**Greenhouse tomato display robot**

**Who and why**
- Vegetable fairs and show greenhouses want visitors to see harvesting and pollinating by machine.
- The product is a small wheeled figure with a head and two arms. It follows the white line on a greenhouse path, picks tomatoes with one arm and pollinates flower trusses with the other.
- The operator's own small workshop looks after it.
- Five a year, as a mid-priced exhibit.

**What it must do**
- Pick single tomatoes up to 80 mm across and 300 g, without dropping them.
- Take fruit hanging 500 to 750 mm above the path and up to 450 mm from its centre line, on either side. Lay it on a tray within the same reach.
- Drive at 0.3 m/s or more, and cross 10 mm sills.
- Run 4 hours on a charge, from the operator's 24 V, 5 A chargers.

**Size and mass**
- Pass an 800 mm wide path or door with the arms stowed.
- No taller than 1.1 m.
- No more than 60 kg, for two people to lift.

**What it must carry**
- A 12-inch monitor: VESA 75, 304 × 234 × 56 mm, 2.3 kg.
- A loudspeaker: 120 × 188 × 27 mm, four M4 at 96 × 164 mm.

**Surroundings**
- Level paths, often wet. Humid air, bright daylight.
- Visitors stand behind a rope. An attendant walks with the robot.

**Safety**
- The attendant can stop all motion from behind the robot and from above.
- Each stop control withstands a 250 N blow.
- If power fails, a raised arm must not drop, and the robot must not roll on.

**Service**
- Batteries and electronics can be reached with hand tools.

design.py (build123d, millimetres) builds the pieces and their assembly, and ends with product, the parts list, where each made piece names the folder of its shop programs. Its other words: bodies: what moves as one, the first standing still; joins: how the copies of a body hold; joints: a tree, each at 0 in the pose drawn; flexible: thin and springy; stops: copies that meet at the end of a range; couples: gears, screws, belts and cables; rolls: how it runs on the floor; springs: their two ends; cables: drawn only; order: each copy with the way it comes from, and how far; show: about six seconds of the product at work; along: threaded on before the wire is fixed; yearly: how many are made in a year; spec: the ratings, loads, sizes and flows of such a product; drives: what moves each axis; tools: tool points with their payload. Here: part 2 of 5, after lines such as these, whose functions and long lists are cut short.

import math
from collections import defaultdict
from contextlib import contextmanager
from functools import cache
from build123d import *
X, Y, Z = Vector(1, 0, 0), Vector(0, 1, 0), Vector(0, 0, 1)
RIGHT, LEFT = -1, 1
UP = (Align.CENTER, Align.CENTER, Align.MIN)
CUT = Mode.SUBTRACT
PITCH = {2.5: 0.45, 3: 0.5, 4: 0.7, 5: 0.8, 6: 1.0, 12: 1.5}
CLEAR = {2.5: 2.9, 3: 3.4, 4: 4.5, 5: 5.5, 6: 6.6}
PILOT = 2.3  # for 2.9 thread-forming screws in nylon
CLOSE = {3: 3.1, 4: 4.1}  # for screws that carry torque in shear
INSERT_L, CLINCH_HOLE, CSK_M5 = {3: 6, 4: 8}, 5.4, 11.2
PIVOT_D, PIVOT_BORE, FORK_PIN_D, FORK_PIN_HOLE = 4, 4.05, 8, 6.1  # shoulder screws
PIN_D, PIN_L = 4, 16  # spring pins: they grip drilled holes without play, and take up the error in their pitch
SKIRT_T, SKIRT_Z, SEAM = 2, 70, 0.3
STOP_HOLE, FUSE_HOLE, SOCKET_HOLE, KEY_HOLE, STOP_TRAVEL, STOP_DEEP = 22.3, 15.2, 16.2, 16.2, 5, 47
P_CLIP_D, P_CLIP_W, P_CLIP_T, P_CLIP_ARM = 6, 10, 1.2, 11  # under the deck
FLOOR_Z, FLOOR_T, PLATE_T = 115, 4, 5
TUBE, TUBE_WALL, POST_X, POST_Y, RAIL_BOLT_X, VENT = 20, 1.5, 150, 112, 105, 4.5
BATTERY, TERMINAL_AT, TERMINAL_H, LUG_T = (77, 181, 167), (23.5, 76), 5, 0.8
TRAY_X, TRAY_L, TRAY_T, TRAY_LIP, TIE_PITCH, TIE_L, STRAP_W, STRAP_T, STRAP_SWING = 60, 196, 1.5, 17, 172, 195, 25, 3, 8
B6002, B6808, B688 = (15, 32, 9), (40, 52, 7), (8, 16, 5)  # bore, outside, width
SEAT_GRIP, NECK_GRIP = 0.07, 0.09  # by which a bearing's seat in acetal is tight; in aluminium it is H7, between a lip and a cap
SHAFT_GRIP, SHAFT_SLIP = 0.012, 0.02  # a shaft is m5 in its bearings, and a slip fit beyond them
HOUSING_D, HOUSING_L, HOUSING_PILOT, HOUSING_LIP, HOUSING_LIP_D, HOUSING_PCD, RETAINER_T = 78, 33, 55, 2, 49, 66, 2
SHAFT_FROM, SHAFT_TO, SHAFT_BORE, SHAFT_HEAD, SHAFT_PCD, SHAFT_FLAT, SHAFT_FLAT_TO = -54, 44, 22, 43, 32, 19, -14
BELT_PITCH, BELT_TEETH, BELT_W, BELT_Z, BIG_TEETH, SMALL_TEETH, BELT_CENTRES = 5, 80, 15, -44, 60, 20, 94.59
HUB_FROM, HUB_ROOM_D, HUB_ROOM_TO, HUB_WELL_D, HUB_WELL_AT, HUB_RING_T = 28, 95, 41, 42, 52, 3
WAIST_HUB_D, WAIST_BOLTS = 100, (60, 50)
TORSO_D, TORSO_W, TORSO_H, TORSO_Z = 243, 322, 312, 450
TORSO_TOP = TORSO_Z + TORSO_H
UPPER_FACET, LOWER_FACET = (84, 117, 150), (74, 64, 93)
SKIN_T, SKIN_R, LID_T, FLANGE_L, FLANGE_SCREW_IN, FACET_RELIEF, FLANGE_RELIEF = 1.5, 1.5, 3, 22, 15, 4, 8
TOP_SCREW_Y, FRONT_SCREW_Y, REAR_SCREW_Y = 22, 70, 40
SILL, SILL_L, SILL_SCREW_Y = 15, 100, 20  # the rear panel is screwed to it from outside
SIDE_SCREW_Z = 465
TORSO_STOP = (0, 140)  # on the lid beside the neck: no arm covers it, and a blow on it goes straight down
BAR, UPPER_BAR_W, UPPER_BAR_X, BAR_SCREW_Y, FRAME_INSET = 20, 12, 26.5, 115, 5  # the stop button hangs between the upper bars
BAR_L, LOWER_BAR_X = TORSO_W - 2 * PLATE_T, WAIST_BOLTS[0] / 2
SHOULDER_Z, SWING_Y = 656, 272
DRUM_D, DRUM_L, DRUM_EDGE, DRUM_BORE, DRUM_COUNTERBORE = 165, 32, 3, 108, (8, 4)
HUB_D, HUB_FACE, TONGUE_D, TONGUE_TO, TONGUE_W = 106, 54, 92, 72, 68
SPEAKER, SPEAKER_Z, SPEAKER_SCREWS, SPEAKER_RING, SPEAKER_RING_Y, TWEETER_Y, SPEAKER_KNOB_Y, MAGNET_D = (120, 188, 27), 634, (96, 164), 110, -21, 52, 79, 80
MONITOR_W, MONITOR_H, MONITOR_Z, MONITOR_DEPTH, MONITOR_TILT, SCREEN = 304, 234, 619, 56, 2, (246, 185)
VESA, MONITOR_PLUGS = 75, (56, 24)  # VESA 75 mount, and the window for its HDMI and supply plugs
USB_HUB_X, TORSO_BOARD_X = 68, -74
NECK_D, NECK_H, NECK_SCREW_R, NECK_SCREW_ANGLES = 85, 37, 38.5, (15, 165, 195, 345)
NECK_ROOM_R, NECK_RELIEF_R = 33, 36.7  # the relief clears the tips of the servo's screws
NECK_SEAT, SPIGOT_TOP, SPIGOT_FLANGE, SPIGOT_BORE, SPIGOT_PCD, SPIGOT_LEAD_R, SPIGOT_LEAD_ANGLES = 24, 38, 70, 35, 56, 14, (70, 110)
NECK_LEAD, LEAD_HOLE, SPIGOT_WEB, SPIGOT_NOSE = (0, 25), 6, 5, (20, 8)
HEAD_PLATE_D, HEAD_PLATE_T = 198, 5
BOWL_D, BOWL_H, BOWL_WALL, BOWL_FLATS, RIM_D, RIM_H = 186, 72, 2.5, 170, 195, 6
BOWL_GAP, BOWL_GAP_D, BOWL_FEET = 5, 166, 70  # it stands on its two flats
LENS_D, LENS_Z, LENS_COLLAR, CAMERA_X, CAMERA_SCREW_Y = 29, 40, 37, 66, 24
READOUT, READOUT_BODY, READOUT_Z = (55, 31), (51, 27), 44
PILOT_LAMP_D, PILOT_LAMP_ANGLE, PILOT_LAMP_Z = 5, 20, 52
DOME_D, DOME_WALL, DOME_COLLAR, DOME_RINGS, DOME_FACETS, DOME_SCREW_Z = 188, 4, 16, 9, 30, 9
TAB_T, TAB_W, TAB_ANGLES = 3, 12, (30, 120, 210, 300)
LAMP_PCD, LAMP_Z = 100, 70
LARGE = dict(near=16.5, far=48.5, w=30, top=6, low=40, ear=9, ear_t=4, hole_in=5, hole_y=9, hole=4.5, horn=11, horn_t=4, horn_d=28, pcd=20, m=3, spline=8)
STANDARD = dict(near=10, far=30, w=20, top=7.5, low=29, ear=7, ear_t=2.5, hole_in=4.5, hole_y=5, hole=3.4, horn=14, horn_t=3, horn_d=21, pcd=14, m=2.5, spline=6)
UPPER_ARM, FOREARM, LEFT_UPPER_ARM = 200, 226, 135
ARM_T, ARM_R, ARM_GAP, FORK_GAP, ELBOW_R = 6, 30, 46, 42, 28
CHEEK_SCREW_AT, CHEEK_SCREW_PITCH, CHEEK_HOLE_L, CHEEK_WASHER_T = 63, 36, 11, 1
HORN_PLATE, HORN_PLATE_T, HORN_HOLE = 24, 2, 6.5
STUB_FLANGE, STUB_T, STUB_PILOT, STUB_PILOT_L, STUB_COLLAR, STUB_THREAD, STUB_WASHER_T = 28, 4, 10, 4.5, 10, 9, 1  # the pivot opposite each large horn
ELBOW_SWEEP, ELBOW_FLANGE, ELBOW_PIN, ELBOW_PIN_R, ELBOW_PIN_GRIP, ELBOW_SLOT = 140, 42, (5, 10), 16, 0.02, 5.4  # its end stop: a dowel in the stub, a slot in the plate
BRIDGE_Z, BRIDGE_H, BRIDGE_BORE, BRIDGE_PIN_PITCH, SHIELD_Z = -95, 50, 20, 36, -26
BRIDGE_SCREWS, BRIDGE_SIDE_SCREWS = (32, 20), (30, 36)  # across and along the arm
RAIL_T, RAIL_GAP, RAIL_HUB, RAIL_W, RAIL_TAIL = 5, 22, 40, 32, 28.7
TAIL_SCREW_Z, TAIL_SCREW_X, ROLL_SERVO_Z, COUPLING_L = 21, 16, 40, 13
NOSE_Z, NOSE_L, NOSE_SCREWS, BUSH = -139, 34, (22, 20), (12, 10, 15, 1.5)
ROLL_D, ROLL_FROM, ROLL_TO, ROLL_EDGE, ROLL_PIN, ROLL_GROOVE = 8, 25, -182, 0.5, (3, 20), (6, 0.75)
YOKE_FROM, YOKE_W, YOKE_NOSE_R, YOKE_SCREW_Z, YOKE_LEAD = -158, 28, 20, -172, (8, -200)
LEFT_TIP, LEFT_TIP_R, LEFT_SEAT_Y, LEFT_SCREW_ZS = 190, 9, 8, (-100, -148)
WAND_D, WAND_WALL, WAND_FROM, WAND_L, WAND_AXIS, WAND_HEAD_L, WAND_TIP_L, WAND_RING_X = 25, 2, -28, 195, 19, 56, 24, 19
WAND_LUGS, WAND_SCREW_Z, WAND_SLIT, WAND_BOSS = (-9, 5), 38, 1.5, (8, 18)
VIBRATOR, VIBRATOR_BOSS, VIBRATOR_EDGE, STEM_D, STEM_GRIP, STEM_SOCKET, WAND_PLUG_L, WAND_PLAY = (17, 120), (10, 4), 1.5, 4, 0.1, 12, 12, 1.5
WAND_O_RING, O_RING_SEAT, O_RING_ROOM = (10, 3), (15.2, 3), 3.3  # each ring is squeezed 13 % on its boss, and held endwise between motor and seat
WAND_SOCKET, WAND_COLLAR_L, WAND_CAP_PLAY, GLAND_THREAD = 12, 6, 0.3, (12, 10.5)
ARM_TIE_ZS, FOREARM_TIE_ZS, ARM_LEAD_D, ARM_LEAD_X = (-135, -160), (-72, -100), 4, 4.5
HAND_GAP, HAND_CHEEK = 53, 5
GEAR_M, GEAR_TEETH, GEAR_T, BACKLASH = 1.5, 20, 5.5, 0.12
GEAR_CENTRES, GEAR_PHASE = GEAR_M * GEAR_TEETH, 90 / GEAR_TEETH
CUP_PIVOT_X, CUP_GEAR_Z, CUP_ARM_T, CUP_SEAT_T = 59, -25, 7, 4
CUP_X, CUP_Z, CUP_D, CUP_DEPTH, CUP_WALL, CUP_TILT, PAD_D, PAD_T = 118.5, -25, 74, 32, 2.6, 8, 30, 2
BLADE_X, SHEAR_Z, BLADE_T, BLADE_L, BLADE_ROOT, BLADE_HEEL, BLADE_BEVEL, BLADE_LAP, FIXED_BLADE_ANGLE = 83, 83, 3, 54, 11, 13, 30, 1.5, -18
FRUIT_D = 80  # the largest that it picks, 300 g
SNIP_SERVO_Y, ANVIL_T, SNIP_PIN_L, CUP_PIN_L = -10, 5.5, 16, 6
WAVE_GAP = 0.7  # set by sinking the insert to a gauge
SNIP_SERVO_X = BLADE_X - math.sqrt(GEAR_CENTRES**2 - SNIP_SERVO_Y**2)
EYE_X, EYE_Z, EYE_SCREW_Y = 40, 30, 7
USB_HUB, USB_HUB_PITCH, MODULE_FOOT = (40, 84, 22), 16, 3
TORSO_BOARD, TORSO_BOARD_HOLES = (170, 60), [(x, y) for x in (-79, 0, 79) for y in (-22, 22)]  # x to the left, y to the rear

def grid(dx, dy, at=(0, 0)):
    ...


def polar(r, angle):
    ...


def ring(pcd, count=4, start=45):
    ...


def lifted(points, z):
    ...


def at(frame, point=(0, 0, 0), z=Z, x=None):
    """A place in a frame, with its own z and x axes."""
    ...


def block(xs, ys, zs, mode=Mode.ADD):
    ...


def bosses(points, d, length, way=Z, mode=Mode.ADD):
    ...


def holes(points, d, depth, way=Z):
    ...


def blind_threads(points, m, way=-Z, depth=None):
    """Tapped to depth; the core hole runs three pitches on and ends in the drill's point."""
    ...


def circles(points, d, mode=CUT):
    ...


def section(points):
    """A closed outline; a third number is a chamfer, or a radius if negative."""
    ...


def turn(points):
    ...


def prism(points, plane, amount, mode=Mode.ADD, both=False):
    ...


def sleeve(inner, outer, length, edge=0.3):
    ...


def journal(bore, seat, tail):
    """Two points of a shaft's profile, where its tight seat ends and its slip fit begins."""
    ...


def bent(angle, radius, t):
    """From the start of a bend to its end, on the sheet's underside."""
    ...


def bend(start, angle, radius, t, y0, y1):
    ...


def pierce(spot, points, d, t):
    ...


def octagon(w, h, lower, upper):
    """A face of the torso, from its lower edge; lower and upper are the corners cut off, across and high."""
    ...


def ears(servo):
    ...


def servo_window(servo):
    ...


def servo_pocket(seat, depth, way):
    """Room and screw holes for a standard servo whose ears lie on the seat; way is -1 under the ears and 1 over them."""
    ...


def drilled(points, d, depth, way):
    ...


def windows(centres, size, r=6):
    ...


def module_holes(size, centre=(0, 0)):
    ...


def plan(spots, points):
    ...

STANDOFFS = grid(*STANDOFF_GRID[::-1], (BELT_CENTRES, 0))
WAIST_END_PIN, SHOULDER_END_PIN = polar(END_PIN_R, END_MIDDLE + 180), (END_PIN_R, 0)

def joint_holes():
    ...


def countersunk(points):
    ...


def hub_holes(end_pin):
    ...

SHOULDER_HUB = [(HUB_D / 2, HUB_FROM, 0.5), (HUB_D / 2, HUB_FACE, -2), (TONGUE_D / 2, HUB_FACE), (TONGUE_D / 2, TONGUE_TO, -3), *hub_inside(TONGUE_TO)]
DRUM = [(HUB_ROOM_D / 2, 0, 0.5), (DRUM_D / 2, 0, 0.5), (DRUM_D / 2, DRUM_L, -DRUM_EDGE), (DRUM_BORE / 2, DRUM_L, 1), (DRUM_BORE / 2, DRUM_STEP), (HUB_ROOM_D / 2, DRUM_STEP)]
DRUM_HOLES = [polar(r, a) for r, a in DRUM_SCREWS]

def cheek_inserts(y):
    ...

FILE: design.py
@cache
def make_shoulder_hub():
    with BuildPart() as hub:
        turn(SHOULDER_HUB)
        hub_holes(SHOULDER_END_PIN)
        for y in (-1, 1):
            block((-HUB_D, HUB_D), (y * TONGUE_W / 2, y * HUB_D), (HUB_FACE, TONGUE_TO), CUT)
            drilled(cheek_inserts(y), 5, CHEEK_HOLE_L, Y * -y)
    return hub.part


@cache
def make_hub_ring():  # spreads the four screws' clamp over the acetal
    with BuildPart() as plate:
        with BuildSketch():
            Circle(HUB_WELL_D / 2 - 0.3)
            circles([(0, 0)], SHAFT_BORE + 1)
            with PolarLocations(SHAFT_PCD / 2, 4, 45):
                Circle(CLEAR[4] / 2, mode=CUT)
        extrude(amount=HUB_RING_T)
    return plate.part


@cache
def make_shoulder_drum():
    with BuildPart() as drum:
        turn(DRUM)
        holes(lifted(DRUM_HOLES, 0), CLEAR[4], DRUM_L)
        holes(lifted(DRUM_HOLES, DRUM_L), *DRUM_COUNTERBORE, -Z)
    return drum.part


# ---------------------------------------------------------------- torso

SIDE_OUTLINE = [(SHOULDER_Z - TORSO_Z - h, x) for x, h in octagon(TORSO_D, TORSO_H, LOWER_FACET[::2], UPPER_FACET[::2])]  # x points down from the shoulder
BAR_SPOTS = [(x * LOWER_BAR_X, TORSO_Z + BAR / 2) for x in (-1, 1)] + [(x * UPPER_BAR_X, TORSO_TOP - BAR / 2) for x in (-1, 1)]
BAR_ENDS = [(SHOULDER_Z - z, x) for x, z in BAR_SPOTS]
TOP_SCREWS = grid(TORSO_D - 2 * FLANGE_SCREW_IN, 2 * TOP_SCREW_Y)
FOOT_SCREWS = [(TORSO_D / 2 - FLANGE_SCREW_IN, y * FRONT_SCREW_Y) for y in (-1, 1)]
SILL_X = SKIN_T + SILL / 2 - TORSO_D / 2
SILL_SCREWS = [(SILL_X, y * SILL_SCREW_Y) for y in (-1, 1)]
SIDE_SCREW = (SHOULDER_Z - SIDE_SCREW_Z, 0)
TORSO_BOARD_SPOT = Pos(TORSO_BOARD_X, 0, TORSO_Z) * Rot(0, 0, 90)
NECK_SCREWS = [polar(NECK_SCREW_R, a) for a in NECK_SCREW_ANGLES]
FACE_OUTLINE = octagon(TORSO_W, TORSO_H, LOWER_FACET[1:], UPPER_FACET[1:])


def lid_outline(facet):
    return [(y - TORSO_D / 2, x) for x, y in octagon(TORSO_W + 2 * SKIN_T, TORSO_D, facet[1::-1], facet[1::-1])]


def panel_folds(foot):
    """The folds of the front and rear panels: where each begins, its angle, its span and its flap."""
    folds = []
    for k in [7] * foot + [0, 6, 2, 4, 3]:
        a, b = Vector(FACE_OUTLINE[k]), Vector(FACE_OUTLINE[(k + 1) % 8])
        along, length = (b - a).normalized(), (b - a).length
        out = along.cross(Z)
        if k in (3, 7):  # flanges under the lid and on the floor
            angle, back, span = 90, SKIN_R + SKIN_T, (FLANGE_RELIEF, length - FLANGE_RELIEF)
            flap = [(0, span[0]), (FLANGE_L, span[0], -3), (FLANGE_L, span[1], -3), (0, span[1])]
        else:
            upper = k in (2, 4)
            tip = Vector(math.copysign(TORSO_W / 2, a.X), TORSO_H * upper, (UPPER_FACET if upper else LOWER_FACET)[0]) - a
            angle, high, foot = math.degrees(math.atan2(tip.Z, tip.dot(out))), math.hypot(tip.Z, tip.dot(out)), tip.dot(along)
            back, span = (SKIN_R + SKIN_T) * math.tan(math.radians(angle / 2)), (FACET_RELIEF, length - FACET_RELIEF)
            rise = [high * FACET_RELIEF / run - back - 1 for run in (foot, length - foot)]
            flap = [(0, span[0]), (rise[0], span[0]), (high - back - 1, foot), (rise[1], span[1]), (0, span[1])]
        folds.append((at(Pos(), a - out * back, Z, out), angle, span, flap))
    return folds


def faceted_panel(foot):
    """The outer face lies on z = 0, and the folds rise inward; foot: it has a flange on the floor."""
    with BuildSketch(mode=Mode.PRIVATE) as face:
        add(section(FACE_OUTLINE))
        Rectangle(TORSO_W - 2 * SEAM, 3 * TORSO_H, mode=Mode.INTERSECT)
        with Locations(*[fold[0] for fold in panel_folds(foot)]):
            Rectangle(20, 3 * TORSO_H, align=(Align.MIN, Align.CENTER), mode=CUT)
    extrude(face.sketch, SKIN_T, dir=Z)
    for start, angle, span, flap in panel_folds(foot):
        bend(start, angle, SKIN_R, SKIN_T, *span)
        prism(flap, Plane(start * bent(angle, SKIN_R, SKIN_T)), SKIN_T)
    holes([(x * TOP_SCREW_Y, TORSO_H, FLANGE_SCREW_IN) for x in (-1, 1)], CLINCH_HOLE, SKIN_T, -Y)


@cache
def make_front_panel():
    with BuildPart() as panel:
        faceted_panel(foot=True)
        holes([(x * FRONT_SCREW_Y, 0, FLANGE_SCREW_IN) for x in (-1, 1)], CLINCH_HOLE, SKIN_T, Y)
        pierce(Pos(0, SPEAKER_Z - TORSO_Z, 0), grid(*SPEAKER_SCREWS), CLEAR[4], SKIN_T)
        pierce(Pos(0, SPEAKER_Z - TORSO_Z, 0), [(0, SPEAKER_RING_Y)], MAGNET_D + 2, SKIN_T)
    return panel.part


@cache
def make_rear_panel():  # the service hatch: it slides off with the monitor after four screws
    with BuildPart() as panel:
        faceted_panel(foot=False)
        pierce(Pos(), [(x * REAR_SCREW_Y, SILL / 2) for x in (-1, 1)], CLEAR[4], SKIN_T)
        pierce(Pos(0, MONITOR_Z - TORSO_Z, 0), grid(VESA, VESA), CLEAR[4], SKIN_T)
        with BuildSketch():
            with Locations((0, MONITOR_Z - TORSO_Z)):
                RectangleRounded(*MONITOR_PLUGS, 4)
        extrude(amount=SKIN_T, mode=CUT)
    return panel.part


@cache
def make_hatch_sill():
    with BuildPart() as sill:
        Box(SILL, SILL_L, SILL)
        holes([(0, y * SILL_SCREW_Y, -SILL / 2) for y in (-1, 1)], 4, SILL)
        holes([(-SILL / 2, y * REAR_SCREW_Y, 0) for y in (-1, 1)], 4, SILL, X)
    return sill.part


@cache
def make_side_panel():
    with BuildPart() as panel:
        with BuildSketch():
            add(section(SIDE_OUTLINE))
            circles([(0, 0)], HUB_ROOM_D)
            circles([*DRUM_HOLES, SIDE_SCREW], CLEAR[4])
        extrude(amount=SKIN_T, dir=Z)
    return panel.part


@cache
def make_shoulder_plate():
    with BuildPart() as plate:
        with BuildSketch():
            add(section([(x - math.copysign(0.5, x) * (k in (0, 3, 4, 7)), y - math.copysign(FRAME_INSET, y)) for k, (x, y) in enumerate(SIDE_OUTLINE)]))
            joint_holes()
            circles([*DRUM_HOLES, SIDE_SCREW], 4)
            with Locations((BELT_CENTRES + 60, 0)):
                SlotOverall(100, 36, rotation=90, mode=CUT)
            windows([(BELT_CENTRES + 8, 0)], (36, 64))
            windows([(BELT_CENTRES + 8, y * 76) for y in (-1, 1)], (44, 32))
        extrude(amount=PLATE_T, dir=Z)
        countersunk(BAR_ENDS + STANDOFFS)
    return plate.part


def torso_bar(width):
    Box(width, BAR_L, BAR)
    for y in (-1, 1):
        blind_threads([(0, y * BAR_L / 2, 0)], 5, Y * -y)
        blind_threads([(0, y * BAR_SCREW_Y, BAR / 2)], 4)


@cache
def make_upper_bar():
    with BuildPart() as bar:
        torso_bar(UPPER_BAR_W)
    return bar.part


@cache
def make_lower_bar():
    with BuildPart() as bar:
        torso_bar(BAR)
        holes([(0, y * WAIST_BOLTS[1] / 2, BAR / 2) for y in (-1, 1)], CLEAR[6], BAR, -Z)
    return bar.part


@cache
def make_torso_floor():
    with BuildPart() as floor:
        with BuildSketch():
            add(section(lid_outline(LOWER_FACET)))
            circles([(0, 0)], HUB_WELL_D)
            circles(grid(*WAIST_BOLTS), CLEAR[6])
            circles(FOOT_SCREWS + SILL_SCREWS + grid(2 * LOWER_BAR_X, 2 * BAR_SCREW_Y), CLEAR[4])
            circles(module_holes(USB_HUB, (USB_HUB_X, 0)) + plan([TORSO_BOARD_SPOT], TORSO_BOARD_HOLES), 3)
        extrude(amount=LID_T, dir=Z)
    return floor.part


@cache
def make_torso_lid():
    with BuildPart() as lid:
        with BuildSketch():
            add(section(lid_outline(UPPER_FACET)))
            circles(TOP_SCREWS + grid(2 * UPPER_BAR_X, 2 * BAR_SCREW_Y), CLEAR[4])
            circles(NECK_SCREWS, CLEAR[3])
            circles([NECK_LEAD], 2 * LEAD_HOLE)
            circles([TORSO_STOP], STOP_HOLE)
            circles([(0, 0)], STANDARD["horn_d"] + 2)
            with Locations(Rot(0, 0, 90)):
                servo_window(STANDARD)
                circles(ears(STANDARD), 3)
        extrude(amount=LID_T, dir=Z)
    return lid.part


# ---------------------------------------------------------------- head

HORN_AT, NECK_BORE = STANDARD["horn"] - LID_T, B6808[1] - NECK_GRIP
WEB_AT = HORN_AT + SPIGOT_NOSE[1]  # the nose leaves the lead room to follow the head
NECK_TUBE = [(NECK_ROOM_R, 1), (NECK_RELIEF_R, 1), (NECK_RELIEF_R, 0), (NECK_D / 2, 0, 0.5), (NECK_D / 2, NECK_H, 0.5), (SPIGOT_FLANGE / 2 + 1, NECK_H), (SPIGOT_FLANGE / 2 + 1, NECK_SEAT + 8), (NECK_BORE / 2, NECK_SEAT + 8, 0.5),
             (NECK_BORE / 2, NECK_SEAT), (HOUSING_LIP_D / 2, NECK_SEAT), (HOUSING_LIP_D / 2, NECK_SEAT - 6), (NECK_ROOM_R, NECK_SEAT - 6)]
SPIGOT = [(3, HORN_AT), (SPIGOT_NOSE[0] / 2, HORN_AT, 0.5), (SPIGOT_NOSE[0] / 2, WEB_AT), ((B6808[0] - SHAFT_SLIP) / 2, WEB_AT, 1), *journal(B6808[0], NECK_SEAT, NECK_SEAT - 1)[::-1],
          ((B6808[0] + SHAFT_GRIP) / 2, NECK_SEAT + B6808[2]), (SHAFT_HEAD / 2, NECK_SEAT + B6808[2]), (SHAFT_HEAD / 2, SPIGOT_TOP - SPIGOT_WEB), (SPIGOT_FLANGE / 2, SPIGOT_TOP - SPIGOT_WEB, 0.5),
          (SPIGOT_FLANGE / 2, SPIGOT_TOP, 0.5), (SPIGOT_BORE / 2, SPIGOT_TOP, 0.5), (SPIGOT_BORE / 2, WEB_AT + SPIGOT_WEB), (3, WEB_AT + SPIGOT_WEB)]
CAMERA_SCREWS = [(CAMERA_X, y * CAMERA_SCREW_Y) for y in (-1, 1)]
LAMP_POSTS = ring(LAMP_PCD, 3, 60)
SPIGOT_LEADS = [polar(SPIGOT_LEAD_R, a) for a in SPIGOT_LEAD_ANGLES]
PILOT_LAMP_WAY, PILOT_LAMP_AT = Vector(polar(1, PILOT_LAMP_ANGLE)), (*polar(BOWL_D / 2 + 1, PILOT_LAMP_ANGLE), PILOT_LAMP_Z)


@cache
def make_neck():
    with BuildPart() as neck:
        turn(NECK_TUBE)
        blind_threads(lifted(NECK_SCREWS, 0), 3, Z)
    return neck.part


@cache
def make_head_spigot():
    with BuildPart() as spigot:
        turn(SPIGOT)
        holes(lifted(ring(STANDARD["pcd"]), HORN_AT), CLEAR[2.5], SPIGOT_NOSE[1] + SPIGOT_WEB)
        holes(lifted(SPIGOT_LEADS, WEB_AT), LEAD_HOLE, SPIGOT_WEB)
        holes(lifted(ring(SPIGOT_PCD), SPIGOT_TOP), 4, SPIGOT_WEB, -Z)
    return spigot.part


@cache
def make_head_plate():
    with BuildPart() as plate:
        with BuildSketch():
            Circle(HEAD_PLATE_D / 2)
            circles([(0, 0)], SPIGOT_BORE)
            circles(ring(SPIGOT_PCD), CLEAR[4])
        extrude(amount=HEAD_PLATE_T)
    return plate.part


@cache
def make_head_bowl():
    r, flat, brow = BOWL_D / 2, BOWL_FLATS / 2, BOWL_H - RIM_H - 3
    with BuildPart() as bowl:
        turn([(0, 0), (r - 2, 0, -3), (r + 1, BOWL_H - RIM_H), (RIM_D / 2, BOWL_H - RIM_H, -1), (RIM_D / 2, BOWL_H, -1), (0, BOWL_H)])
        for y in (-1, 1):  # a flat under a brow on each side
            block((-r, r), (y * flat, y * RIM_D), (0, brow), CUT)
        with BuildSketch():  # the shadow gap at front and rear
            Circle(RIM_D / 2)
            Circle(BOWL_GAP_D / 2, mode=CUT)
            Rectangle(BOWL_FEET, RIM_D, mode=CUT)
        extrude(amount=BOWL_GAP, mode=CUT)
        with BuildSketch(Plane.XY.offset(BOWL_GAP + BOWL_WALL)):
            Circle(r - 2 - BOWL_WALL)
            Rectangle(BOWL_D, BOWL_FLATS - 2 * BOWL_WALL, mode=Mode.INTERSECT)
        extrude(amount=BOWL_H, mode=CUT)
        holes([(0, 0, 3)], BOWL_GAP_D - 2 * BOWL_WALL, BOWL_GAP)
        bosses([PILOT_LAMP_AT], PILOT_LAMP_D + 3, 4, -PILOT_LAMP_WAY)
        holes([PILOT_LAMP_AT], PILOT_LAMP_D + 0.3, 8, -PILOT_LAMP_WAY)
        holes([(0, 0, 0)], SPIGOT_BORE, 3)
        holes(lifted(ring(SPIGOT_PCD), 0), CLEAR[4], 3)
        bosses([(r - 7, 0, LENS_Z)], LENS_COLLAR, 20, X)
        holes([(r - 10, 0, LENS_Z)], LENS_D + 0.6, 30, X)
        block((CAMERA_X - 6, CAMERA_X + 6), (-CAMERA_SCREW_Y - 5, CAMERA_SCREW_Y + 5), (3, LENS_Z - 19))
        holes(lifted(CAMERA_SCREWS, LENS_Z - 19), PILOT, 10, -Z)
        bosses(lifted(LAMP_POSTS, 3), 9, LAMP_Z - 3)
        holes(lifted(LAMP_POSTS, LAMP_Z), PILOT, 10, -Z)
        block((-READOUT_BODY[0] / 2 - 0.2, READOUT_BODY[0] / 2 + 0.2), (-r, -flat + 5), (READOUT_Z - READOUT_BODY[1] / 2 - 0.2, READOUT_Z + READOUT_BODY[1] / 2 + 0.2), CUT)
        for angle in TAB_ANGLES:  # tabs for the dome's screws
            with Locations(Rot(0, 0, angle) * Pos(DOME_D / 2 + 0.2, 0, BOWL_H - 2)):
                Box(TAB_T, TAB_W, DOME_SCREW_Z + 7, align=(Align.MIN, Align.CENTER, Align.MIN))
            holes([(*polar(DOME_D / 2, angle), BOWL_H + DOME_SCREW_Z)], CLEAR[3], 5, Vector(polar(1, angle)))
    return bowl.part


@cache
def make_dome():  # prismatic outside, smooth inside
    r, rise = DOME_D / 2, 101 - DOME_COLLAR
    rings = []
    for k in range(DOME_RINGS):
        c, s = polar(1, 88 * k / DOME_RINGS)
        rings.append([Vector(*polar((r - 0.1) * c, 360 * (j + k / 2) / DOME_FACETS), DOME_COLLAR + rise * s) for j in range(DOME_FACETS + 1)])
    corners = [rings[0][:-1]] + [[rings[-1][j], rings[-1][j + 1], Vector(0, 0, DOME_COLLAR + rise)] for j in range(DOME_FACETS)]
    for low, high in zip(rings, rings[1:]):
        corners += [[low[j], low[j + 1], high[j]] for j in range(DOME_FACETS)] + [[low[j + 1], high[j + 1], high[j]] for j in range(DOME_FACETS)]
    with BuildPart() as dome:
        add(Solid(Shell([Face(Wire.make_polygon(c)) for c in corners])).fix())
        Cylinder(r, DOME_COLLAR, align=UP)
        with BuildSketch(Plane.XZ):
            with Locations((0, DOME_COLLAR)):
                Ellipse(r - DOME_WALL, rise - DOME_WALL)
            Rectangle(2 * (r - DOME_WALL), DOME_COLLAR, align=(Align.CENTER, Align.MIN))
            Rectangle(r, 2 * r, align=Align.MIN, mode=Mode.INTERSECT)
        revolve(axis=Axis.Z, mode=CUT)
        for angle in TAB_ANGLES:
            bosses([(*polar(r - 2, angle), DOME_SCREW_Z)], 9, DOME_WALL + 2, Vector(polar(-1, angle)))
            holes([(*polar(r + 1, angle), DOME_SCREW_Z)], PILOT, DOME_WALL + 6, Vector(polar(-1, angle)))
    return dome.part


# ---------------------------------------------------------------- arms: plates lie with their joint at the origin

CHEEK_L = SWING_Y - TORSO_W / 2 - HUB_FACE
CHEEK_HOLES = [(TORSO_W / 2 + CHEEK_SCREW_AT - SWING_Y, y * CHEEK_SCREW_PITCH / 2) for y in (-1, 1)]
ARM_SCREWS = {RIGHT: grid(*BRIDGE_SIDE_SCREWS[::-1], (BRIDGE_Z, 0)), LEFT: [(z, 0) for z in LEFT_SCREW_ZS]}
FORK_SCREWS = grid(*BRIDGE_SCREWS[::-1], (-UPPER_ARM - BRIDGE_Z, 0))
ARM_PINS, FORK_PINS = ([(middle + x * BRIDGE_PIN_PITCH / 2, 0) for x in (-1, 1)] for middle in (BRIDGE_Z, -UPPER_ARM - BRIDGE_Z))
RAIL_SCREWS = [(-TAIL_SCREW_Z, y * TAIL_SCREW_X) for y in (-1, 1)] + grid(*NOSE_SCREWS[::-1], (-NOSE_Z, 0))


def link_plate(outline, t, screws, clear, seat, pins=()):
    """seat: what the plate takes at its joint."""
    with BuildPart() as plate:
        with BuildSketch():
            add(outline)
            circles(screws, clear)
            if pins:
                circles(pins, PIN_D)
            if seat == "servo":
                servo_window(LARGE)
                circles(ears(LARGE), CLEAR[4])
            elif seat == "bearing":
                circles([(0, 0)], B688[1] - SEAT_GRIP)
            else:
                circles(ring(LARGE["pcd"]), CLOSE[3])
                circles([(0, 0)], {"horn": HORN_HOLE, "stub": STUB_PILOT}[seat])
        extrude(amount=t, dir=Z)
    return plate.part


def round_ended(r, half):
    """A half circle about the joint, and straight sides through the points of one half."""
    with BuildSketch(mode=Mode.PRIVATE) as outline:
        add(section([(0, r), *half, *[(p[0], -p[1], *p[2:]) for p in half[::-1]], (0, -r)]))
        Circle(r)
    return outline.sketch


def cheek_outline():
    return round_ended(ARM_R, [(-CHEEK_L, ARM_R)])


def upper_arm_outline():
    half = FORK_GAP / 2 + ARM_T
    return round_ended(ARM_R, [(-40, ARM_R), (BRIDGE_Z + BRIDGE_H / 2, half), (BRIDGE_Z - BRIDGE_H / 2, half, -4)])

def left_arm_outline():
    return round_ended(ARM_R, [(-20, ARM_R), (-LEFT_TIP, LEFT_TIP_R - 2, -LEFT_TIP_R + 2)])


def fork_outline(top):
    step, inner = -UPPER_ARM - BRIDGE_Z + BRIDGE_H / 2 + 0.4, ARM_GAP / 2 - 0.2
    return round_ended(ELBOW_R, [(-25, ARM_GAP / 2 + ARM_T), (step, ARM_GAP / 2 + ARM_T), (step, inner), (-UPPER_ARM - top, inner, -3)])


def rail_outline():
    half = [(-RAIL_TAIL, RAIL_HUB / 2 + 1, -3), (12, RAIL_HUB / 2 + 1), (45, RAIL_W / 2 - 2), (-NOSE_Z - 35, RAIL_W / 2 - 2), (-NOSE_Z - NOSE_L / 2, RAIL_W / 2), (-NOSE_Z + NOSE_L / 2, RAIL_W / 2, -3)]
    return section(half + [(p[0], -p[1], *p[2:]) for p in half[::-1]])


@cache
def make_horn_cheek():
    return link_plate(cheek_outline(), ARM_T, CHEEK_HOLES, CLOSE[4], "horn")


@cache
def make_idler_cheek():
    return link_plate(cheek_outline(), ARM_T, CHEEK_HOLES, CLOSE[4], "bearing")


@cache
def make_upper_arm_servo_plate():
    return link_plate(upper_arm_outline(), ARM_T, ARM_SCREWS[RIGHT], CLEAR[3], "servo", ARM_PINS)


@cache
def make_upper_arm_idler_plate():
    return link_plate(upper_arm_outline(), ARM_T, ARM_SCREWS[RIGHT], CLEAR[3], "stub", ARM_PINS)


@cache
def make_left_arm_servo_plate():
    return link_plate(left_arm_outline(), ARM_T, ARM_SCREWS[LEFT], CLEAR[3], "servo")


@cache
def make_left_arm_idler_plate():
    return link_plate(left_arm_outline(), ARM_T, ARM_SCREWS[LEFT], CLEAR[3], "stub")


@cache
def make_elbow_servo_plate():
    return link_plate(fork_outline(SHIELD_Z), ARM_T, FORK_SCREWS, CLEAR[3], "servo", FORK_PINS)


@cache
def make_elbow_idler_plate():
    half = ELBOW_SWEEP / 2 - math.degrees((ELBOW_SLOT - ELBOW_PIN[0]) / 2 / ELBOW_PIN_R)
    with BuildSketch(mode=Mode.PRIVATE) as outline:
        add(fork_outline(BRIDGE_Z + BRIDGE_H / 2))
        with BuildLine(mode=Mode.PRIVATE):
            arc = CenterArc((0, 0), ELBOW_PIN_R, -half, 2 * half)
        SlotArc(arc, ELBOW_SLOT, mode=CUT)  # its ends stop the elbow
    return link_plate(outline.sketch, ARM_T, FORK_SCREWS, CLEAR[3], "bearing", FORK_PINS)


@cache
def make_forearm_horn_rail():
    return link_plate(rail_outline(), RAIL_T, RAIL_SCREWS, CLEAR[3], "horn")


@cache
def make_forearm_idler_rail():
    return link_plate(rail_outline(), RAIL_T, RAIL_SCREWS, CLEAR[3], "stub")


@cache
def make_horn_plate():  # spreads the clamp of a horn's or a stub's four screws over the plastic: 11 MPa at 0.6 N m
    with BuildPart() as plate:
        with BuildSketch():
            RectangleRounded(HORN_PLATE, HORN_PLATE, 4)
            circles(ring(HORN_PLATE + 8, 4, 0), 14)  # room for the roll coupling's screws
            circles(ring(LARGE["pcd"]), CLOSE[3])
            circles([(0, 0)], HORN_HOLE)
        extrude(amount=HORN_PLATE_T)
    return plate.part


STUB_SEAT = (TONGUE_W - ARM_GAP) / 2 - B688[2]  # from the face that it stands on
STUB_TOP, ELBOW_PIN_AT = STUB_SEAT + B688[2] - 0.1, polar(ELBOW_PIN_R, ELBOW_SWEEP / 2)


def stub_profile(flange):
    pilot, r = (STUB_PILOT - 0.05) / 2, (B688[0] - SHAFT_SLIP / 2) / 2
    return [(0, -STUB_PILOT_L), (pilot, -STUB_PILOT_L, 0.5), (pilot, 0), (flange / 2, 0, 0.3), (flange / 2, STUB_T, 0.3), (STUB_COLLAR / 2, STUB_T), (STUB_COLLAR / 2, STUB_SEAT), (r, STUB_SEAT), (r, STUB_TOP, 0.4), (0, STUB_TOP)]


def stub(flange):
    """Its pilot takes the shear and its flange the moment; the bearing is clamped on steel alone."""
    turn(stub_profile(flange))
    holes(lifted(ring(LARGE["pcd"]), 0), 3, STUB_T)
    blind_threads([(0, 0, STUB_TOP)], 5, -Z, STUB_THREAD)


@cache
def make_swing_stub():
    with BuildPart() as pivot:
        stub(STUB_FLANGE)
    return pivot.part


@cache
def make_elbow_stub():
    with BuildPart() as pivot:
        stub(ELBOW_FLANGE)
        holes([(*ELBOW_PIN_AT, 0)], ELBOW_PIN[0] - ELBOW_PIN_GRIP, STUB_T)
    return pivot.part


BRIDGE_FACES = [(X * way, ARM_GAP / 2) for way in (-1, 1)] + [(Y * way, FORK_GAP / 2) for way in (-1, 1)]


def bridge_pins(out, half):
    return [out * half + Z * (z * BRIDGE_PIN_PITCH / 2) for z in (-1, 1)]


@cache
def make_arm_bridge():  # two pins in each plate carry the arm's moment, and the screws only clamp
    with BuildPart() as bridge:
        Box(ARM_GAP, FORK_GAP, BRIDGE_H)
        chamfer(bridge.edges(), 1)
        holes([(0, 0, -BRIDGE_H / 2)], BRIDGE_BORE, BRIDGE_H)
        for way in (-1, 1):
            holes([(way * ARM_GAP / 2, y, z) for y, z in grid(*BRIDGE_SIDE_SCREWS)], PILOT, 12, X * -way)
            holes([(x, way * FORK_GAP / 2, z) for x, z in grid(*BRIDGE_SCREWS)], PILOT, 12, Y * -way)
        for out, half in BRIDGE_FACES:
            holes(bridge_pins(out, half), PIN_D, half, -out)
    return bridge.part


ROLL_SEAT = at(Pos(), (0, 0, ROLL_SERVO_Z), -Z, X)
COUPLING_Z = ROLL_SERVO_Z - STANDARD["horn"]
COUPLING = sleeve(ROLL_D + 0.02, STANDARD["horn_d"], COUPLING_L, 0.5)


@cache
def make_tail_block():  # carries the roll servo behind the elbow
    s = STANDARD
    with BuildPart() as tail:
        block((-s["far"] - 10, TAIL_SCREW_X + 5), (-RAIL_GAP / 2 - 3, RAIL_GAP / 2 + 3), (RAIL_TAIL + 0.3, ROLL_SERVO_Z))
        fillet(tail.edges().filter_by(Axis.Z), 3)
        for x in (-1, 1):
            block((x * (TAIL_SCREW_X - 4), x * (TAIL_SCREW_X + 5)), (-RAIL_GAP / 2, RAIL_GAP / 2), (TAIL_SCREW_Z - 6, RAIL_TAIL + 1))
            holes([(x * TAIL_SCREW_X, -RAIL_GAP / 2, TAIL_SCREW_Z)], PILOT, RAIL_GAP, Y)
        servo_pocket(ROLL_SEAT, s["top"] + 0.5, 1)
        holes([(0, 0, RAIL_TAIL)], s["horn_d"] + 1.5, ROLL_SERVO_Z)
    return tail.part


@cache
def make_roll_coupling():
    with BuildPart() as coupling:
        turn(COUPLING)
        holes(lifted(ring(STANDARD["pcd"], 2, 90), 0), CLEAR[2.5], COUPLING_L)
        holes([(STANDARD["horn_d"] / 2, 0, COUPLING_L / 2)], ROLL_PIN[0], STANDARD["horn_d"], -X)
    return coupling.part


ROLL_SHAFT = [(0, ROLL_TO), (ROLL_D / 2, ROLL_TO, ROLL_EDGE), (ROLL_D / 2, ROLL_FROM, ROLL_EDGE), (0, ROLL_FROM)]
ROLL_PIN_Z, ROLL_CLIP_Z = COUPLING_Z - COUPLING_L / 2, NOSE_Z + NOSE_L / 2 + BUSH[3] + 0.05


@cache
def make_roll_shaft():
    with BuildPart() as shaft:
        turn(ROLL_SHAFT)
        with BuildSketch(Plane.XY.offset(ROLL_CLIP_Z)):  # for DIN 6799 6: the hand hangs on the upper bush, not on the servo
            Circle(ROLL_D)
            Circle(ROLL_GROOVE[0] / 2, mode=CUT)
        extrude(amount=ROLL_GROOVE[1], mode=CUT)
        holes([(ROLL_D, 0, ROLL_PIN_Z)], ROLL_PIN[0], 2 * ROLL_D, -X)
        holes([(ROLL_D, 0, YOKE_SCREW_Z)], 3, 2 * ROLL_D, -X)
    return shaft.part


@cache
def make_nose_block():
    with BuildPart() as nose:
        Box(RAIL_W, RAIL_GAP, NOSE_L)
        holes([(0, 0, -NOSE_L / 2)], BUSH[0] + 0.3, NOSE_L)
        chamfer(nose.edges(), 0.6)
        holes([(x, -RAIL_GAP / 2, z) for x, z in grid(*NOSE_SCREWS)], PILOT, RAIL_GAP, Y)
    return nose.part


WRIST_SEAT = at(Pos(), (0, STANDARD["horn"] - HAND_GAP / 2, -FOREARM), -Y, -Z)
YOKE_SIDE = HAND_GAP / 2 - 0.5


@cache
def make_wrist_yoke():
    rim = STANDARD["horn"] + STANDARD["ear_t"] - HAND_GAP / 2
    with BuildPart() as yoke:
        with BuildSketch(Plane.XZ.offset(-rim)):
            with Locations((0, -FOREARM)):
                Circle(YOKE_NOSE_R)
                Rectangle(YOKE_W, 2 * YOKE_NOSE_R, mode=Mode.INTERSECT)
                Rectangle(YOKE_W, FOREARM + YOKE_FROM, align=(Align.CENTER, Align.MIN))
        extrude(amount=rim - YOKE_SIDE)
        prism([(-rim, YOKE_FROM), (YOKE_SIDE, YOKE_FROM), (YOKE_SIDE, ROLL_TO - 6)], Plane.YZ, YOKE_W, CUT, both=True)
        servo_pocket(WRIST_SEAT * Pos(0, 0, -STANDARD["ear_t"]), STANDARD["low"] - STANDARD["ear_t"] + 0.5, -1)
        holes([(0, 0, YOKE_FROM)], ROLL_D + 0.25, YOKE_FROM - ROLL_TO, -Z)
        holes([(YOKE_W / 2, 0, YOKE_SCREW_Z)], CLEAR[3], YOKE_W, -X)
        holes([(0, YOKE_SIDE, -FOREARM)], 4, 10, -Y)
        holes([(0, *YOKE_LEAD)], 10, YOKE_W, X)
    return yoke.part


# ---------------------------------------------------------------- hand

CUP_SEAT = at(Pos(), (CUP_PIVOT_X, -GEAR_CENTRES / 2, CUP_GEAR_Z + STANDARD["horn"]), -Z, X)
SNIP_SEAT = at(Pos(), (SNIP_SERVO_X, SNIP_SERVO_Y, SHEAR_Z + BLADE_T - STANDARD["horn"]), Z, -Y)
ANVIL_Z = SHEAR_Z - BLADE_T
SNIP_PIN_Z, CUP_PIN_Z = SHEAR_Z + BLADE_T + GEAR_T + WAVE_GAP - SNIP_PIN_L, CUP_GEAR_Z - GEAR_T - 0.2 + CUP_PIN_L
BLADE_HOLES = ring(STANDARD["pcd"], 2, 90)
FIXED_BLADE_SPOT = Pos(BLADE_X, 0, SHEAR_Z) * Rot(0, 0, FIXED_BLADE_ANGLE) * Rot(180, 0, 0)
CUP_RIM = Pos(CUP_X, 0, CUP_Z) * Rot(0, -CUP_TILT, 0)
CUP_R = (CUP_D**2 / 4 + CUP_DEPTH**2) / (2 * CUP_DEPTH)
FRUIT_SPOT = CUP_RIM * Pos(0, 0, math.sqrt((FRUIT_D / 2) ** 2 - (CUP_D / 2 - CUP_WALL) ** 2))
PAD_Z = CUP_R - CUP_DEPTH - math.sqrt((CUP_R - CUP_WALL) ** 2 - (PAD_D / 2 + 1) ** 2)
HAND_CHEEK_OUTLINE = [(-14, -10, -8), (10, -22), (16, -46, -5), (72, -48, -5), (72, -39), (40, -39), (40, -22), (72, -22), (72, -3), (52, 4), (40, 12), (40, 58), (70, 60), (70, 80, -3), (22, 80, -3),
                      (22, 60), (29, 54), (29, 22, -8), (8, 14), (-14, 12, -8)]
HAND_WINDOW = [(26, -38, -3), (34, -38, -2), (34, -14, -2), (22, -14, -3)]


@cache
def make_hand_frame():
    s, inner = STANDARD, HAND_GAP / 2
    low, high = CUP_SEAT.position.Z + s["ear_t"], SNIP_SEAT.position.Z - s["ear_t"]
    with BuildPart() as frame:
        for y in (-1, 1):
            cheek = Plane.XZ.offset(y * (inner + HAND_CHEEK / 2))
            prism(HAND_CHEEK_OUTLINE, cheek, HAND_CHEEK / 2, both=True)
            prism(HAND_WINDOW, cheek, HAND_CHEEK, CUT, both=True)
        block((YOKE_NOSE_R + 1.2, CUP_PIVOT_X + 19), (-inner - 1, inner + 1), (low, low + 8))  # shelf of the cup servo
        with Locations(FRUIT_SPOT):
            Sphere(FRUIT_D / 2 + 0.5, mode=CUT)
        block((24, 70), (-inner - 1, inner + 1), (high - 7, high))  # shelf of the scissors servo
        block((EYE_X - 6, EYE_X), (-inner - 1, inner + 1), (EYE_Z - 11, high - 6))  # wall of the camera
        block((SNIP_SERVO_X + 12, BLADE_X - 10), (-10, 10), (high - 7, ANVIL_Z))
        block((SNIP_SERVO_X + 12, BLADE_X), (-10, 10), (ANVIL_Z - ANVIL_T, ANVIL_Z))
        bosses([(BLADE_X, 0, ANVIL_Z)], 2 * BLADE_ROOT, ANVIL_T, -Z)
        bosses([(BLADE_X, 0, ANVIL_Z)], 8, 12, -Z)
        bosses([(CUP_PIVOT_X, GEAR_CENTRES / 2, low)], 20, low - CUP_PIN_Z, -Z)
        servo_pocket(CUP_SEAT * Pos(0, 0, -s["ear_t"]), 9, -1)
        servo_pocket(SNIP_SEAT * Pos(0, 0, -s["ear_t"]), 8, -1)
        block((SNIP_SERVO_X - 10.5, SNIP_SERVO_X + 10.5), (-inner - 2, inner + 2), (high, SHEAR_Z), CUT)  # room for its ears
        holes([(BLADE_X, 0, ANVIL_Z)], 5, ANVIL_Z - SNIP_PIN_Z, -Z)
        holes([(BLADE_X, 0, ANVIL_Z)], 4, 12, -Z)
        holes(lifted(plan([FIXED_BLADE_SPOT], BLADE_HOLES), ANVIL_Z), CLEAR[2.5], ANVIL_T, -Z)
        holes([(CUP_PIVOT_X, GEAR_CENTRES / 2, CUP_PIN_Z)], 4, 10)
        holes([(EYE_X, y * EYE_SCREW_Y, EYE_Z) for y in (-1, 1)], CLEAR[2.5], 6, -X)
        holes([(EYE_X, 0, EYE_Z), (EYE_X, 0, EYE_Z + 20)], 7, 6, -X)  # leads
        holes([(x, -inner, z) for x, z in ring(s["pcd"])], CLEAR[2.5], HAND_CHEEK, -Y)
        holes([(0, inner, 0)], PIVOT_D + 0.2, HAND_CHEEK, Y)
    return frame.part


GEAR_BLANK = sleeve(PIVOT_BORE, GEAR_M * (GEAR_TEETH + 2), GEAR_T, 0)
GEAR_BOLTS, GEAR_TAPS = (ring(STANDARD["pcd"], 2, angle - GEAR_PHASE) for angle in (0, 90))


@cache
def make_hand_gear():  # teeth a quarter pitch off the holes, so that any two mesh
    pitch = GEAR_CENTRES / 2
    base, root, tip = pitch * math.cos(math.radians(20)), pitch - 1.25 * GEAR_M, pitch + GEAR_M

    def half(r):
        involute = [math.tan(a) - a for a in (math.radians(20), math.acos(min(base / r, 1)))]
        return math.degrees((math.pi * GEAR_M - 2 * BACKLASH) / (4 * pitch) + involute[0] - involute[1])

    with BuildPart() as gear:
        with BuildSketch():
            with BuildLine():
                for k in range(GEAR_TEETH):
                    a, step = 360 * k / GEAR_TEETH, 360 / GEAR_TEETH
                    for way in (-1, 1):
                        ThreePointArc(*[polar(r, a + way * half(r)) for r in (base, (base + tip) / 2, tip)])
                    ThreePointArc(polar(tip, a - half(tip)), polar(tip, a), polar(tip, a + half(tip)))
                    ThreePointArc(polar(base, a + half(base)), polar(root, a + step / 2), polar(base, a + step - half(base)))
            make_face()
            circles([(0, 0)], PIVOT_BORE)
            circles(GEAR_BOLTS, CLEAR[2.5])
            circles(GEAR_TAPS, 2.5)
        extrude(amount=GEAR_T, dir=Z)
    return gear.part


def blade_outline():
    with BuildSketch(mode=Mode.PRIVATE) as outline:
        add(section([(0, -BLADE_LAP), (BLADE_L, -BLADE_LAP), (BLADE_L, 5.5, -1.5), (BLADE_L / 2, 8.5), (0, BLADE_ROOT - 1)]))
        Circle(BLADE_ROOT)
    return outline.sketch


@cache
def make_blade():
    with BuildPart() as blade:
        extrude(blade_outline(), BLADE_T, dir=Z)
        prism([(-BLADE_LAP, 0), (BLADE_T / math.tan(math.radians(BLADE_BEVEL)) - BLADE_LAP, BLADE_T), (-BLADE_LAP, BLADE_T)], Plane.YZ.offset(BLADE_HEEL), BLADE_L, CUT)
        holes([(0, 0, 0)], PIVOT_BORE, BLADE_T)
        holes(lifted(BLADE_HOLES, 0), 2.5, BLADE_T)
    return blade.part


@cache
def make_left_cup_shell():
    top, y = CUP_GEAR_Z - GEAR_T, GEAR_CENTRES / 2
    centre = CUP_RIM * Pos(0, 0, CUP_R - CUP_DEPTH)
    with BuildPart() as shell:
        with Locations(centre):
            Sphere(CUP_R)
        bosses([(CUP_PIVOT_X, y, top)], 22, CUP_ARM_T, -Z)
        prism([(CUP_PIVOT_X, y - 9), (CUP_X - 25, y - 11), (CUP_X - 20, y + 5), (CUP_PIVOT_X, y + 9)], Plane.XY.offset(top), -CUP_ARM_T)
        with Locations(CUP_RIM * Pos(0, 0, CUP_R)):
            Box(CUP_D + 10, CUP_D + 10, 2 * CUP_R, mode=CUT)
        with BuildPart(mode=CUT):  # the hollow, with a flat for the pad
            with Locations(centre):
                Sphere(CUP_R - CUP_WALL)
            split(bisect_by=Plane(CUP_RIM).offset(PAD_Z))
        split(bisect_by=Plane.ZX.offset(SEAM))
        holes([(CUP_PIVOT_X, y, top)], 8, CUP_ARM_T, -Z)
        holes([(CUP_PIVOT_X + x, y, top) for x, _ in ring(STANDARD["pcd"], 2, 0)], CLEAR[2.5], CUP_ARM_T, -Z)
        with BuildSketch(Plane.XY.offset(top - CUP_SEAT_T)):  # for the screws' heads
            with Locations((CUP_PIVOT_X, y)):
                SlotCenterToCenter(STANDARD["pcd"], 5)
        extrude(amount=-CUP_ARM_T, mode=CUT)
    return shell.part


@cache
def make_right_cup_shell():
    with BuildPart() as shell:
        add(mirror(make_left_cup_shell(), Plane.XZ, mode=Mode.PRIVATE))
    return shell.part


@cache
def make_cup_pad():
    with BuildPart() as pad:
        with BuildSketch():
            Circle(PAD_D / 2)
            with Locations((0, 1)):
                Rectangle(PAD_D, PAD_D, align=(Align.CENTER, Align.MIN), mode=Mode.INTERSECT)
        extrude(amount=PAD_T)
    return pad.part


# ---------------------------------------------------------------- left forearm: a vibrating pollinator wand

LEFT_SEAT = at(Pos(), (0, -LEFT_SEAT_Y - STANDARD["ear_t"], -LEFT_UPPER_ARM), -Y, -Z)
WAND_BORE, VIBRATOR_GAP = WAND_D - 2 * WAND_WALL, O_RING_ROOM - O_RING_SEAT[1]
WAND_CAP_L, WAND_CAP_SCREW = WAND_L - WAND_PLUG_L - VIBRATOR[1] - 2 * VIBRATOR_GAP, -WAND_RING_X - WAND_FROM


def o_ring_seat(mouth, way):
    """Three points of a profile, from the bore out to the seat's lead-in."""
    floor = mouth + way * O_RING_SEAT[1]
    return [(WAND_SOCKET / 2, floor), (O_RING_SEAT[0] / 2, floor), (O_RING_SEAT[0] / 2, mouth, 0.5)]


WAND_HEAD = [*o_ring_seat(-WAND_PLUG_L, 1), (WAND_BORE / 2 - 0.05, -WAND_PLUG_L, 0.5), (WAND_BORE / 2 - 0.05, 0), (13.5, 0, 0.5), (13.5, 26), (18, 34), (18, WAND_HEAD_L - 12), (12, WAND_HEAD_L), (WAND_SOCKET / 2, WAND_HEAD_L, 0.5)]
GLAND_CORE, WAND_CAP_R = GLAND_THREAD[0] - PITCH[GLAND_THREAD[0]], (WAND_BORE - WAND_CAP_PLAY) / 2
WAND_CAP = [(GLAND_CORE / 2, -WAND_COLLAR_L), (WAND_D / 2, -WAND_COLLAR_L, 0.5), (WAND_D / 2, 0), (WAND_CAP_R, 0), (WAND_CAP_R, WAND_CAP_L, 0.5), *o_ring_seat(WAND_CAP_L, -1)[::-1],
            (WAND_SOCKET / 2, WAND_CAP_L - 2 * O_RING_SEAT[1]), (GLAND_CORE / 2, WAND_CAP_L - 2 * O_RING_SEAT[1])]
WAND_TIP = [(0, 0), (10, 0, 0.5), (10, 8), (3, WAND_TIP_L, -2), (0, WAND_TIP_L)]
STEM_L = VIBRATOR_GAP + WAND_PLUG_L + WAND_HEAD_L + WAND_PLAY + STEM_SOCKET - 1


@cache
def make_left_elbow_bracket():
    with BuildPart() as bracket:
        block((-ARM_GAP / 2, ARM_GAP / 2), (-LEFT_SEAT_Y, LEFT_SEAT_Y), (LEFT_SCREW_ZS[1] - 8, LEFT_SCREW_ZS[0] + 7))
        chamfer(bracket.edges(), 1)
        servo_pocket(LEFT_SEAT * Pos(0, 0, -STANDARD["ear_t"]), 2 * LEFT_SEAT_Y, -1)
        for way in (-1, 1):
            holes([(way * ARM_GAP / 2, 0, z) for z in LEFT_SCREW_ZS], PILOT, 9, X * -way)
    return bracket.part


@cache
def make_wand_clamp():  # stands on the horn, with the wand along x
    with BuildPart() as clamp:
        block((-WAND_RING_X - 6, WAND_RING_X + 6), (-11, 11), (0, 4))
        for x in (-WAND_RING_X, WAND_RING_X):
            bosses([(x - 6, 0, WAND_AXIS)], WAND_D + 7, 12, X)
            block((x - 6, x + 6), (-11, 11), (0, WAND_AXIS))
        block((WAND_RING_X - 6, WAND_RING_X + 6), WAND_LUGS, (WAND_AXIS, WAND_SCREW_Z + 4))
        block((WAND_RING_X - 6, WAND_RING_X + 6), (-WAND_SLIT / 2, WAND_SLIT / 2), (WAND_AXIS, WAND_SCREW_Z + 4), CUT)
        bosses([(-WAND_RING_X, 0, WAND_AXIS)], *WAND_BOSS)  # for the screw that locks tube and cap
        holes([(-WAND_RING_X, 0, WAND_AXIS)], CLEAR[3], WAND_BOSS[1])
        holes([(-2 * WAND_RING_X, 0, WAND_AXIS)], WAND_D + 0.3, 4 * WAND_RING_X, X)
        holes([(WAND_RING_X, 0, WAND_SCREW_Z)], CLEAR[3], WAND_D, Y)
        holes([(WAND_RING_X, 0, WAND_SCREW_Z)], PILOT, WAND_D, -Y)
        holes(lifted(ring(STANDARD["pcd"]), 0), CLEAR[2.5], 4)
    return clamp.part


@cache
def make_wand_tube():
    with BuildPart() as tube:
        Cylinder(WAND_D / 2, WAND_L, align=UP)
        holes([(0, 0, 0)], WAND_BORE, WAND_L)
        holes([(0, 0, WAND_CAP_SCREW)], CLEAR[3], WAND_D, Y)
    return tube.part


@cache
def make_wand_cap():  # seats the vibrator's rear O-ring, and its gland takes the lead's pull
    with BuildPart() as cap:
        turn(WAND_CAP)
        holes([(0, 0, -WAND_COLLAR_L)], *GLAND_THREAD)
        holes([(0, 0, WAND_CAP_SCREW)], PILOT, WAND_D, Y)
    return cap.part


@cache
def make_wand_head():
    with BuildPart() as head:
        turn(WAND_HEAD)
    return head.part


@cache
def make_wand_tip():  # pushed on the vibrator's stem, clear of the head
    with BuildPart() as tip:
        turn(WAND_TIP)
        drilled([(0, 0, 0)], STEM_D - STEM_GRIP, STEM_SOCKET, Z)
    return tip.part


# ---------------------------------------------------------------- standard parts


def hexagon(af, z, height, mode=Mode.ADD):
    prism([polar(af / math.sqrt(3), 60 * k) for k in range(6)], Plane.XY.offset(z), height, mode)


@cache
def make_cap_screw(m, length):
    head = {2.5: 4.5, 3: 5.5, 4: 7, 5: 8.5, 6: 10}[m]
    with BuildPart() as screw:
        turn([(0, -length), (m / 2, -length, m / 10), (m / 2, 0), (head / 2, 0), (head / 2, m, m / 12), (0, m)])
        hexagon({2.5: 2, 3: 2.5, 4: 3, 5: 4, 6: 5}[m], m, -0.55 * m, CUT)
    return screw.part


@cache
def make_button_screw(m, length):
    with BuildPart() as screw:
        turn([(0, -length), (m / 2, -length, m / 10), (m / 2, 0), (0.95 * m, 0), (0.95 * m, 0.1 * m), (0.8 * m, 0.3 * m), (0.42 * m, 0.55 * m), (0, 0.55 * m)])
        hexagon(0.625 * m, 0.55 * m, -0.35 * m, CUT)
    return screw.part


@cache
def make_countersunk_screw(m, length):
    with BuildPart() as screw:
        turn([(0, -length), (m / 2, -length, m / 10), (m / 2, -0.62 * m), (1.12 * m, 0), (0, 0)])
        hexagon(0.6 * m, 0, -0.4 * m, CUT)
    return screw.part


@cache
def make_tapping_screw(d, length):
    with BuildPart() as screw:
        turn([(0, -length), (0.3, -length), (d / 2, 2.3 - length), (d / 2, 0), (2.75, 0), (2.75, 1.4), (1.8, 2.4), (0, 2.4)])
        block((-1.4, 1.4), (-0.3, 0.3), (1.2, 2.4), CUT)
        block((-0.3, 0.3), (-1.4, 1.4), (1.2, 2.4), CUT)
    return screw.part


@cache
def make_set_screw(m, length):
    with BuildPart() as screw:
        turn([(0, -length), (m / 2, -length, 0.115 * m), (m / 2, 0), (0, 0)])
        hexagon(m / 2, 0, -2, CUT)
    return screw.part


@cache
def make_shoulder_screw(d, length):
    m, thread, head, high = {4: (3, 7, 7, 3), 8: (6, 11, 13, 5.5)}[d]
    with BuildPart() as screw:
        turn([(0, -thread), (m / 2, -thread, 0.3), (m / 2, 0), (d / 2, 0), (d / 2, length), (head / 2, length), (head / 2, length + high, 0.4), (0, length + high)])
        hexagon(d / 2, length + high, -high / 2, CUT)
    return screw.part


@cache
def make_nut(m, af, height):
    with BuildPart() as nut:
        hexagon(af, 0, height)
        holes([(0, 0, 0)], m, height)
    return nut.part


@cache
def make_lock_nut(m, af, height, overall):
    with BuildPart() as nut:
        hexagon(af, 0, height)
        with Locations((0, 0, height)):
            Cone(0.47 * af, 0.4 * af, overall - height, align=UP)
        holes([(0, 0, 0)], m, overall)
    return nut.part


@cache
def make_dowel(d, length):
    with BuildPart() as dowel:
        turn([(0, 0), (d / 2, 0, d / 10), (d / 2, length, d / 10), (0, length)])
    return dowel.part


@cache
def make_spring_pin(d, length, wall):
    with BuildPart() as pin:
        turn([(d / 2 - wall, -length), (d / 2, -length, wall / 2), (d / 2, 0, wall / 2), (d / 2 - wall, 0)])
        block((-0.06 * d, 0.06 * d), (-d, 0), (-length, 0), CUT)
    return pin.part


@cache
def make_e_clip():
    with BuildPart() as clip:
        with BuildSketch():
            Circle(ROLL_GROOVE[0])
            circles([(0, 0)], ROLL_GROOVE[0])
            Rectangle(ROLL_GROOVE[0], 5.2, align=(Align.MIN, Align.CENTER), mode=CUT)
        extrude(amount=0.7)
    return clip.part


@cache
def make_o_ring(bore, cord):
    with BuildPart() as o_ring:
        Torus((bore + cord) / 2, cord / 2)
    return o_ring.part


@cache
def make_terminal_boot():  # 3 % under the post that it snaps round, and open toward x for the lug or the fuse
    r = 5.8
    with BuildPart() as boot:
        turn([(r, -TERMINAL_H + 1), (7, -TERMINAL_H + 1), (7, 6, -1.5), (0, 6), (0, 5), (r, 5)])
        block((0, 8), (-r, r), (0, 4), CUT)
        block((0, 8), (-5.5, 5.5), (-TERMINAL_H, 0), CUT)
    return boot.part


@cache
def make_grommet(bore, hole, flange, wall):
    with BuildPart() as grommet:
        turn([(bore / 2, -1), (flange / 2, -1, 0.3), (flange / 2, 0), (hole / 2, 0), (hole / 2, wall), (flange / 2, wall), (flange / 2, wall + 1, 0.3), (bore / 2, wall + 1)])
    return grommet.part


@cache
def make_cable_tie(w, t):
    """Drawn round a section w by t, and two leads that lie on its face y = 0."""
    half = [(w / 2, -t), (w / 2, 0), (ARM_LEAD_X + 1, ARM_LEAD_D)]
    bundle = section(half + [(-x, y) for x, y in half[::-1]])
    with BuildPart() as tie:
        with BuildSketch():
            add(bundle)
            offset(amount=1.2)
            with Locations((-w / 2 - 2.5, -3)):
                Rectangle(4, 5)
            add(bundle, mode=CUT)
        extrude(amount=1.8, both=True)
    return tie.part


P_CLIP_AXIS = (P_CLIP_ARM, 0, P_CLIP_D / 2 + P_CLIP_T)


@cache
def make_p_clip():  # drawn shut, with its screw on z and the cable along y
    mouth = [Vector(P_CLIP_AXIS) - Y * P_CLIP_W / 2]
    with BuildPart() as clip:
        block((-P_CLIP_W / 2, P_CLIP_ARM), (-P_CLIP_W / 2, P_CLIP_W / 2), (0, 2 * P_CLIP_T))
        bosses(mouth, P_CLIP_D + 2 * P_CLIP_T, P_CLIP_W, Y)
        holes(mouth, P_CLIP_D, P_CLIP_W, Y)
        holes([(0, 0, 0)], 4.4, 2 * P_CLIP_T)
    return clip.part


@cache
def make_ring(inner, outer, z0, z1):
    """A washer, spacer or insert."""
    with BuildPart() as part:
        bosses([(0, 0, z0)], outer, z1 - z0)
        holes([(0, 0, z0)], inner, z1 - z0)
    return part.part


@cache
def make_bearing_ring(inner, outer, width):
    with BuildPart() as race:
        turn(sleeve(inner, outer, width))
    return race.part


@cache
def make_clinch_nut():
    with BuildPart() as nut:
        turn([(2, -0.9), (CLINCH_HOLE / 2, -0.9), (CLINCH_HOLE / 2, 0), (3.95, 0), (3.95, 2), (2, 2)])
    return nut.part


@cache
def make_standoff(m, af, length, stud):
    """Without a stud, it is tapped at both ends."""
    deep = min(3 * m, length - 2)
    with BuildPart() as standoff:
        hexagon(af, 0, length)
        bosses([(0, 0, 0)], m, stud, -Z) if stud else holes([(0, 0, 0)], m, deep)
        holes([(0, 0, length)], m, deep, -Z)
    return standoff.part


@cache
def make_tube_plug():
    with BuildPart() as cap:
        Box(TUBE, TUBE, 2.5, align=UP)
        chamfer(cap.edges().group_by(Axis.Z)[-1], 1)
        block(*[(TUBE_WALL - TUBE / 2, TUBE / 2 - TUBE_WALL)] * 2, (-7, 0))
        block(*[(3 - TUBE / 2, TUBE / 2 - 3)] * 2, (-7, 0), CUT)
    return cap.part


@cache
def make_gland():
    with BuildPart() as gland:
        turn([(0, -8), (6, -8, 0.5), (6, 5.5), (8.35, 5.5), (8.35, 17), (6, 22), (0, 22)])
        hexagon(15, 0, 3.5)
        holes([(0, 0, -8)], 6.5, 30)
    return gland.part


@cache
def make_tie_rod():
    with BuildPart() as rod:
        bosses([(0, 0, 0)], 6, TIE_L, -Z)
    return rod.part


@cache
def make_key(w, length, height):
    with BuildPart() as key:
        with BuildSketch():
            SlotOverall(length, w)
        extrude(amount=height)
    return key.part
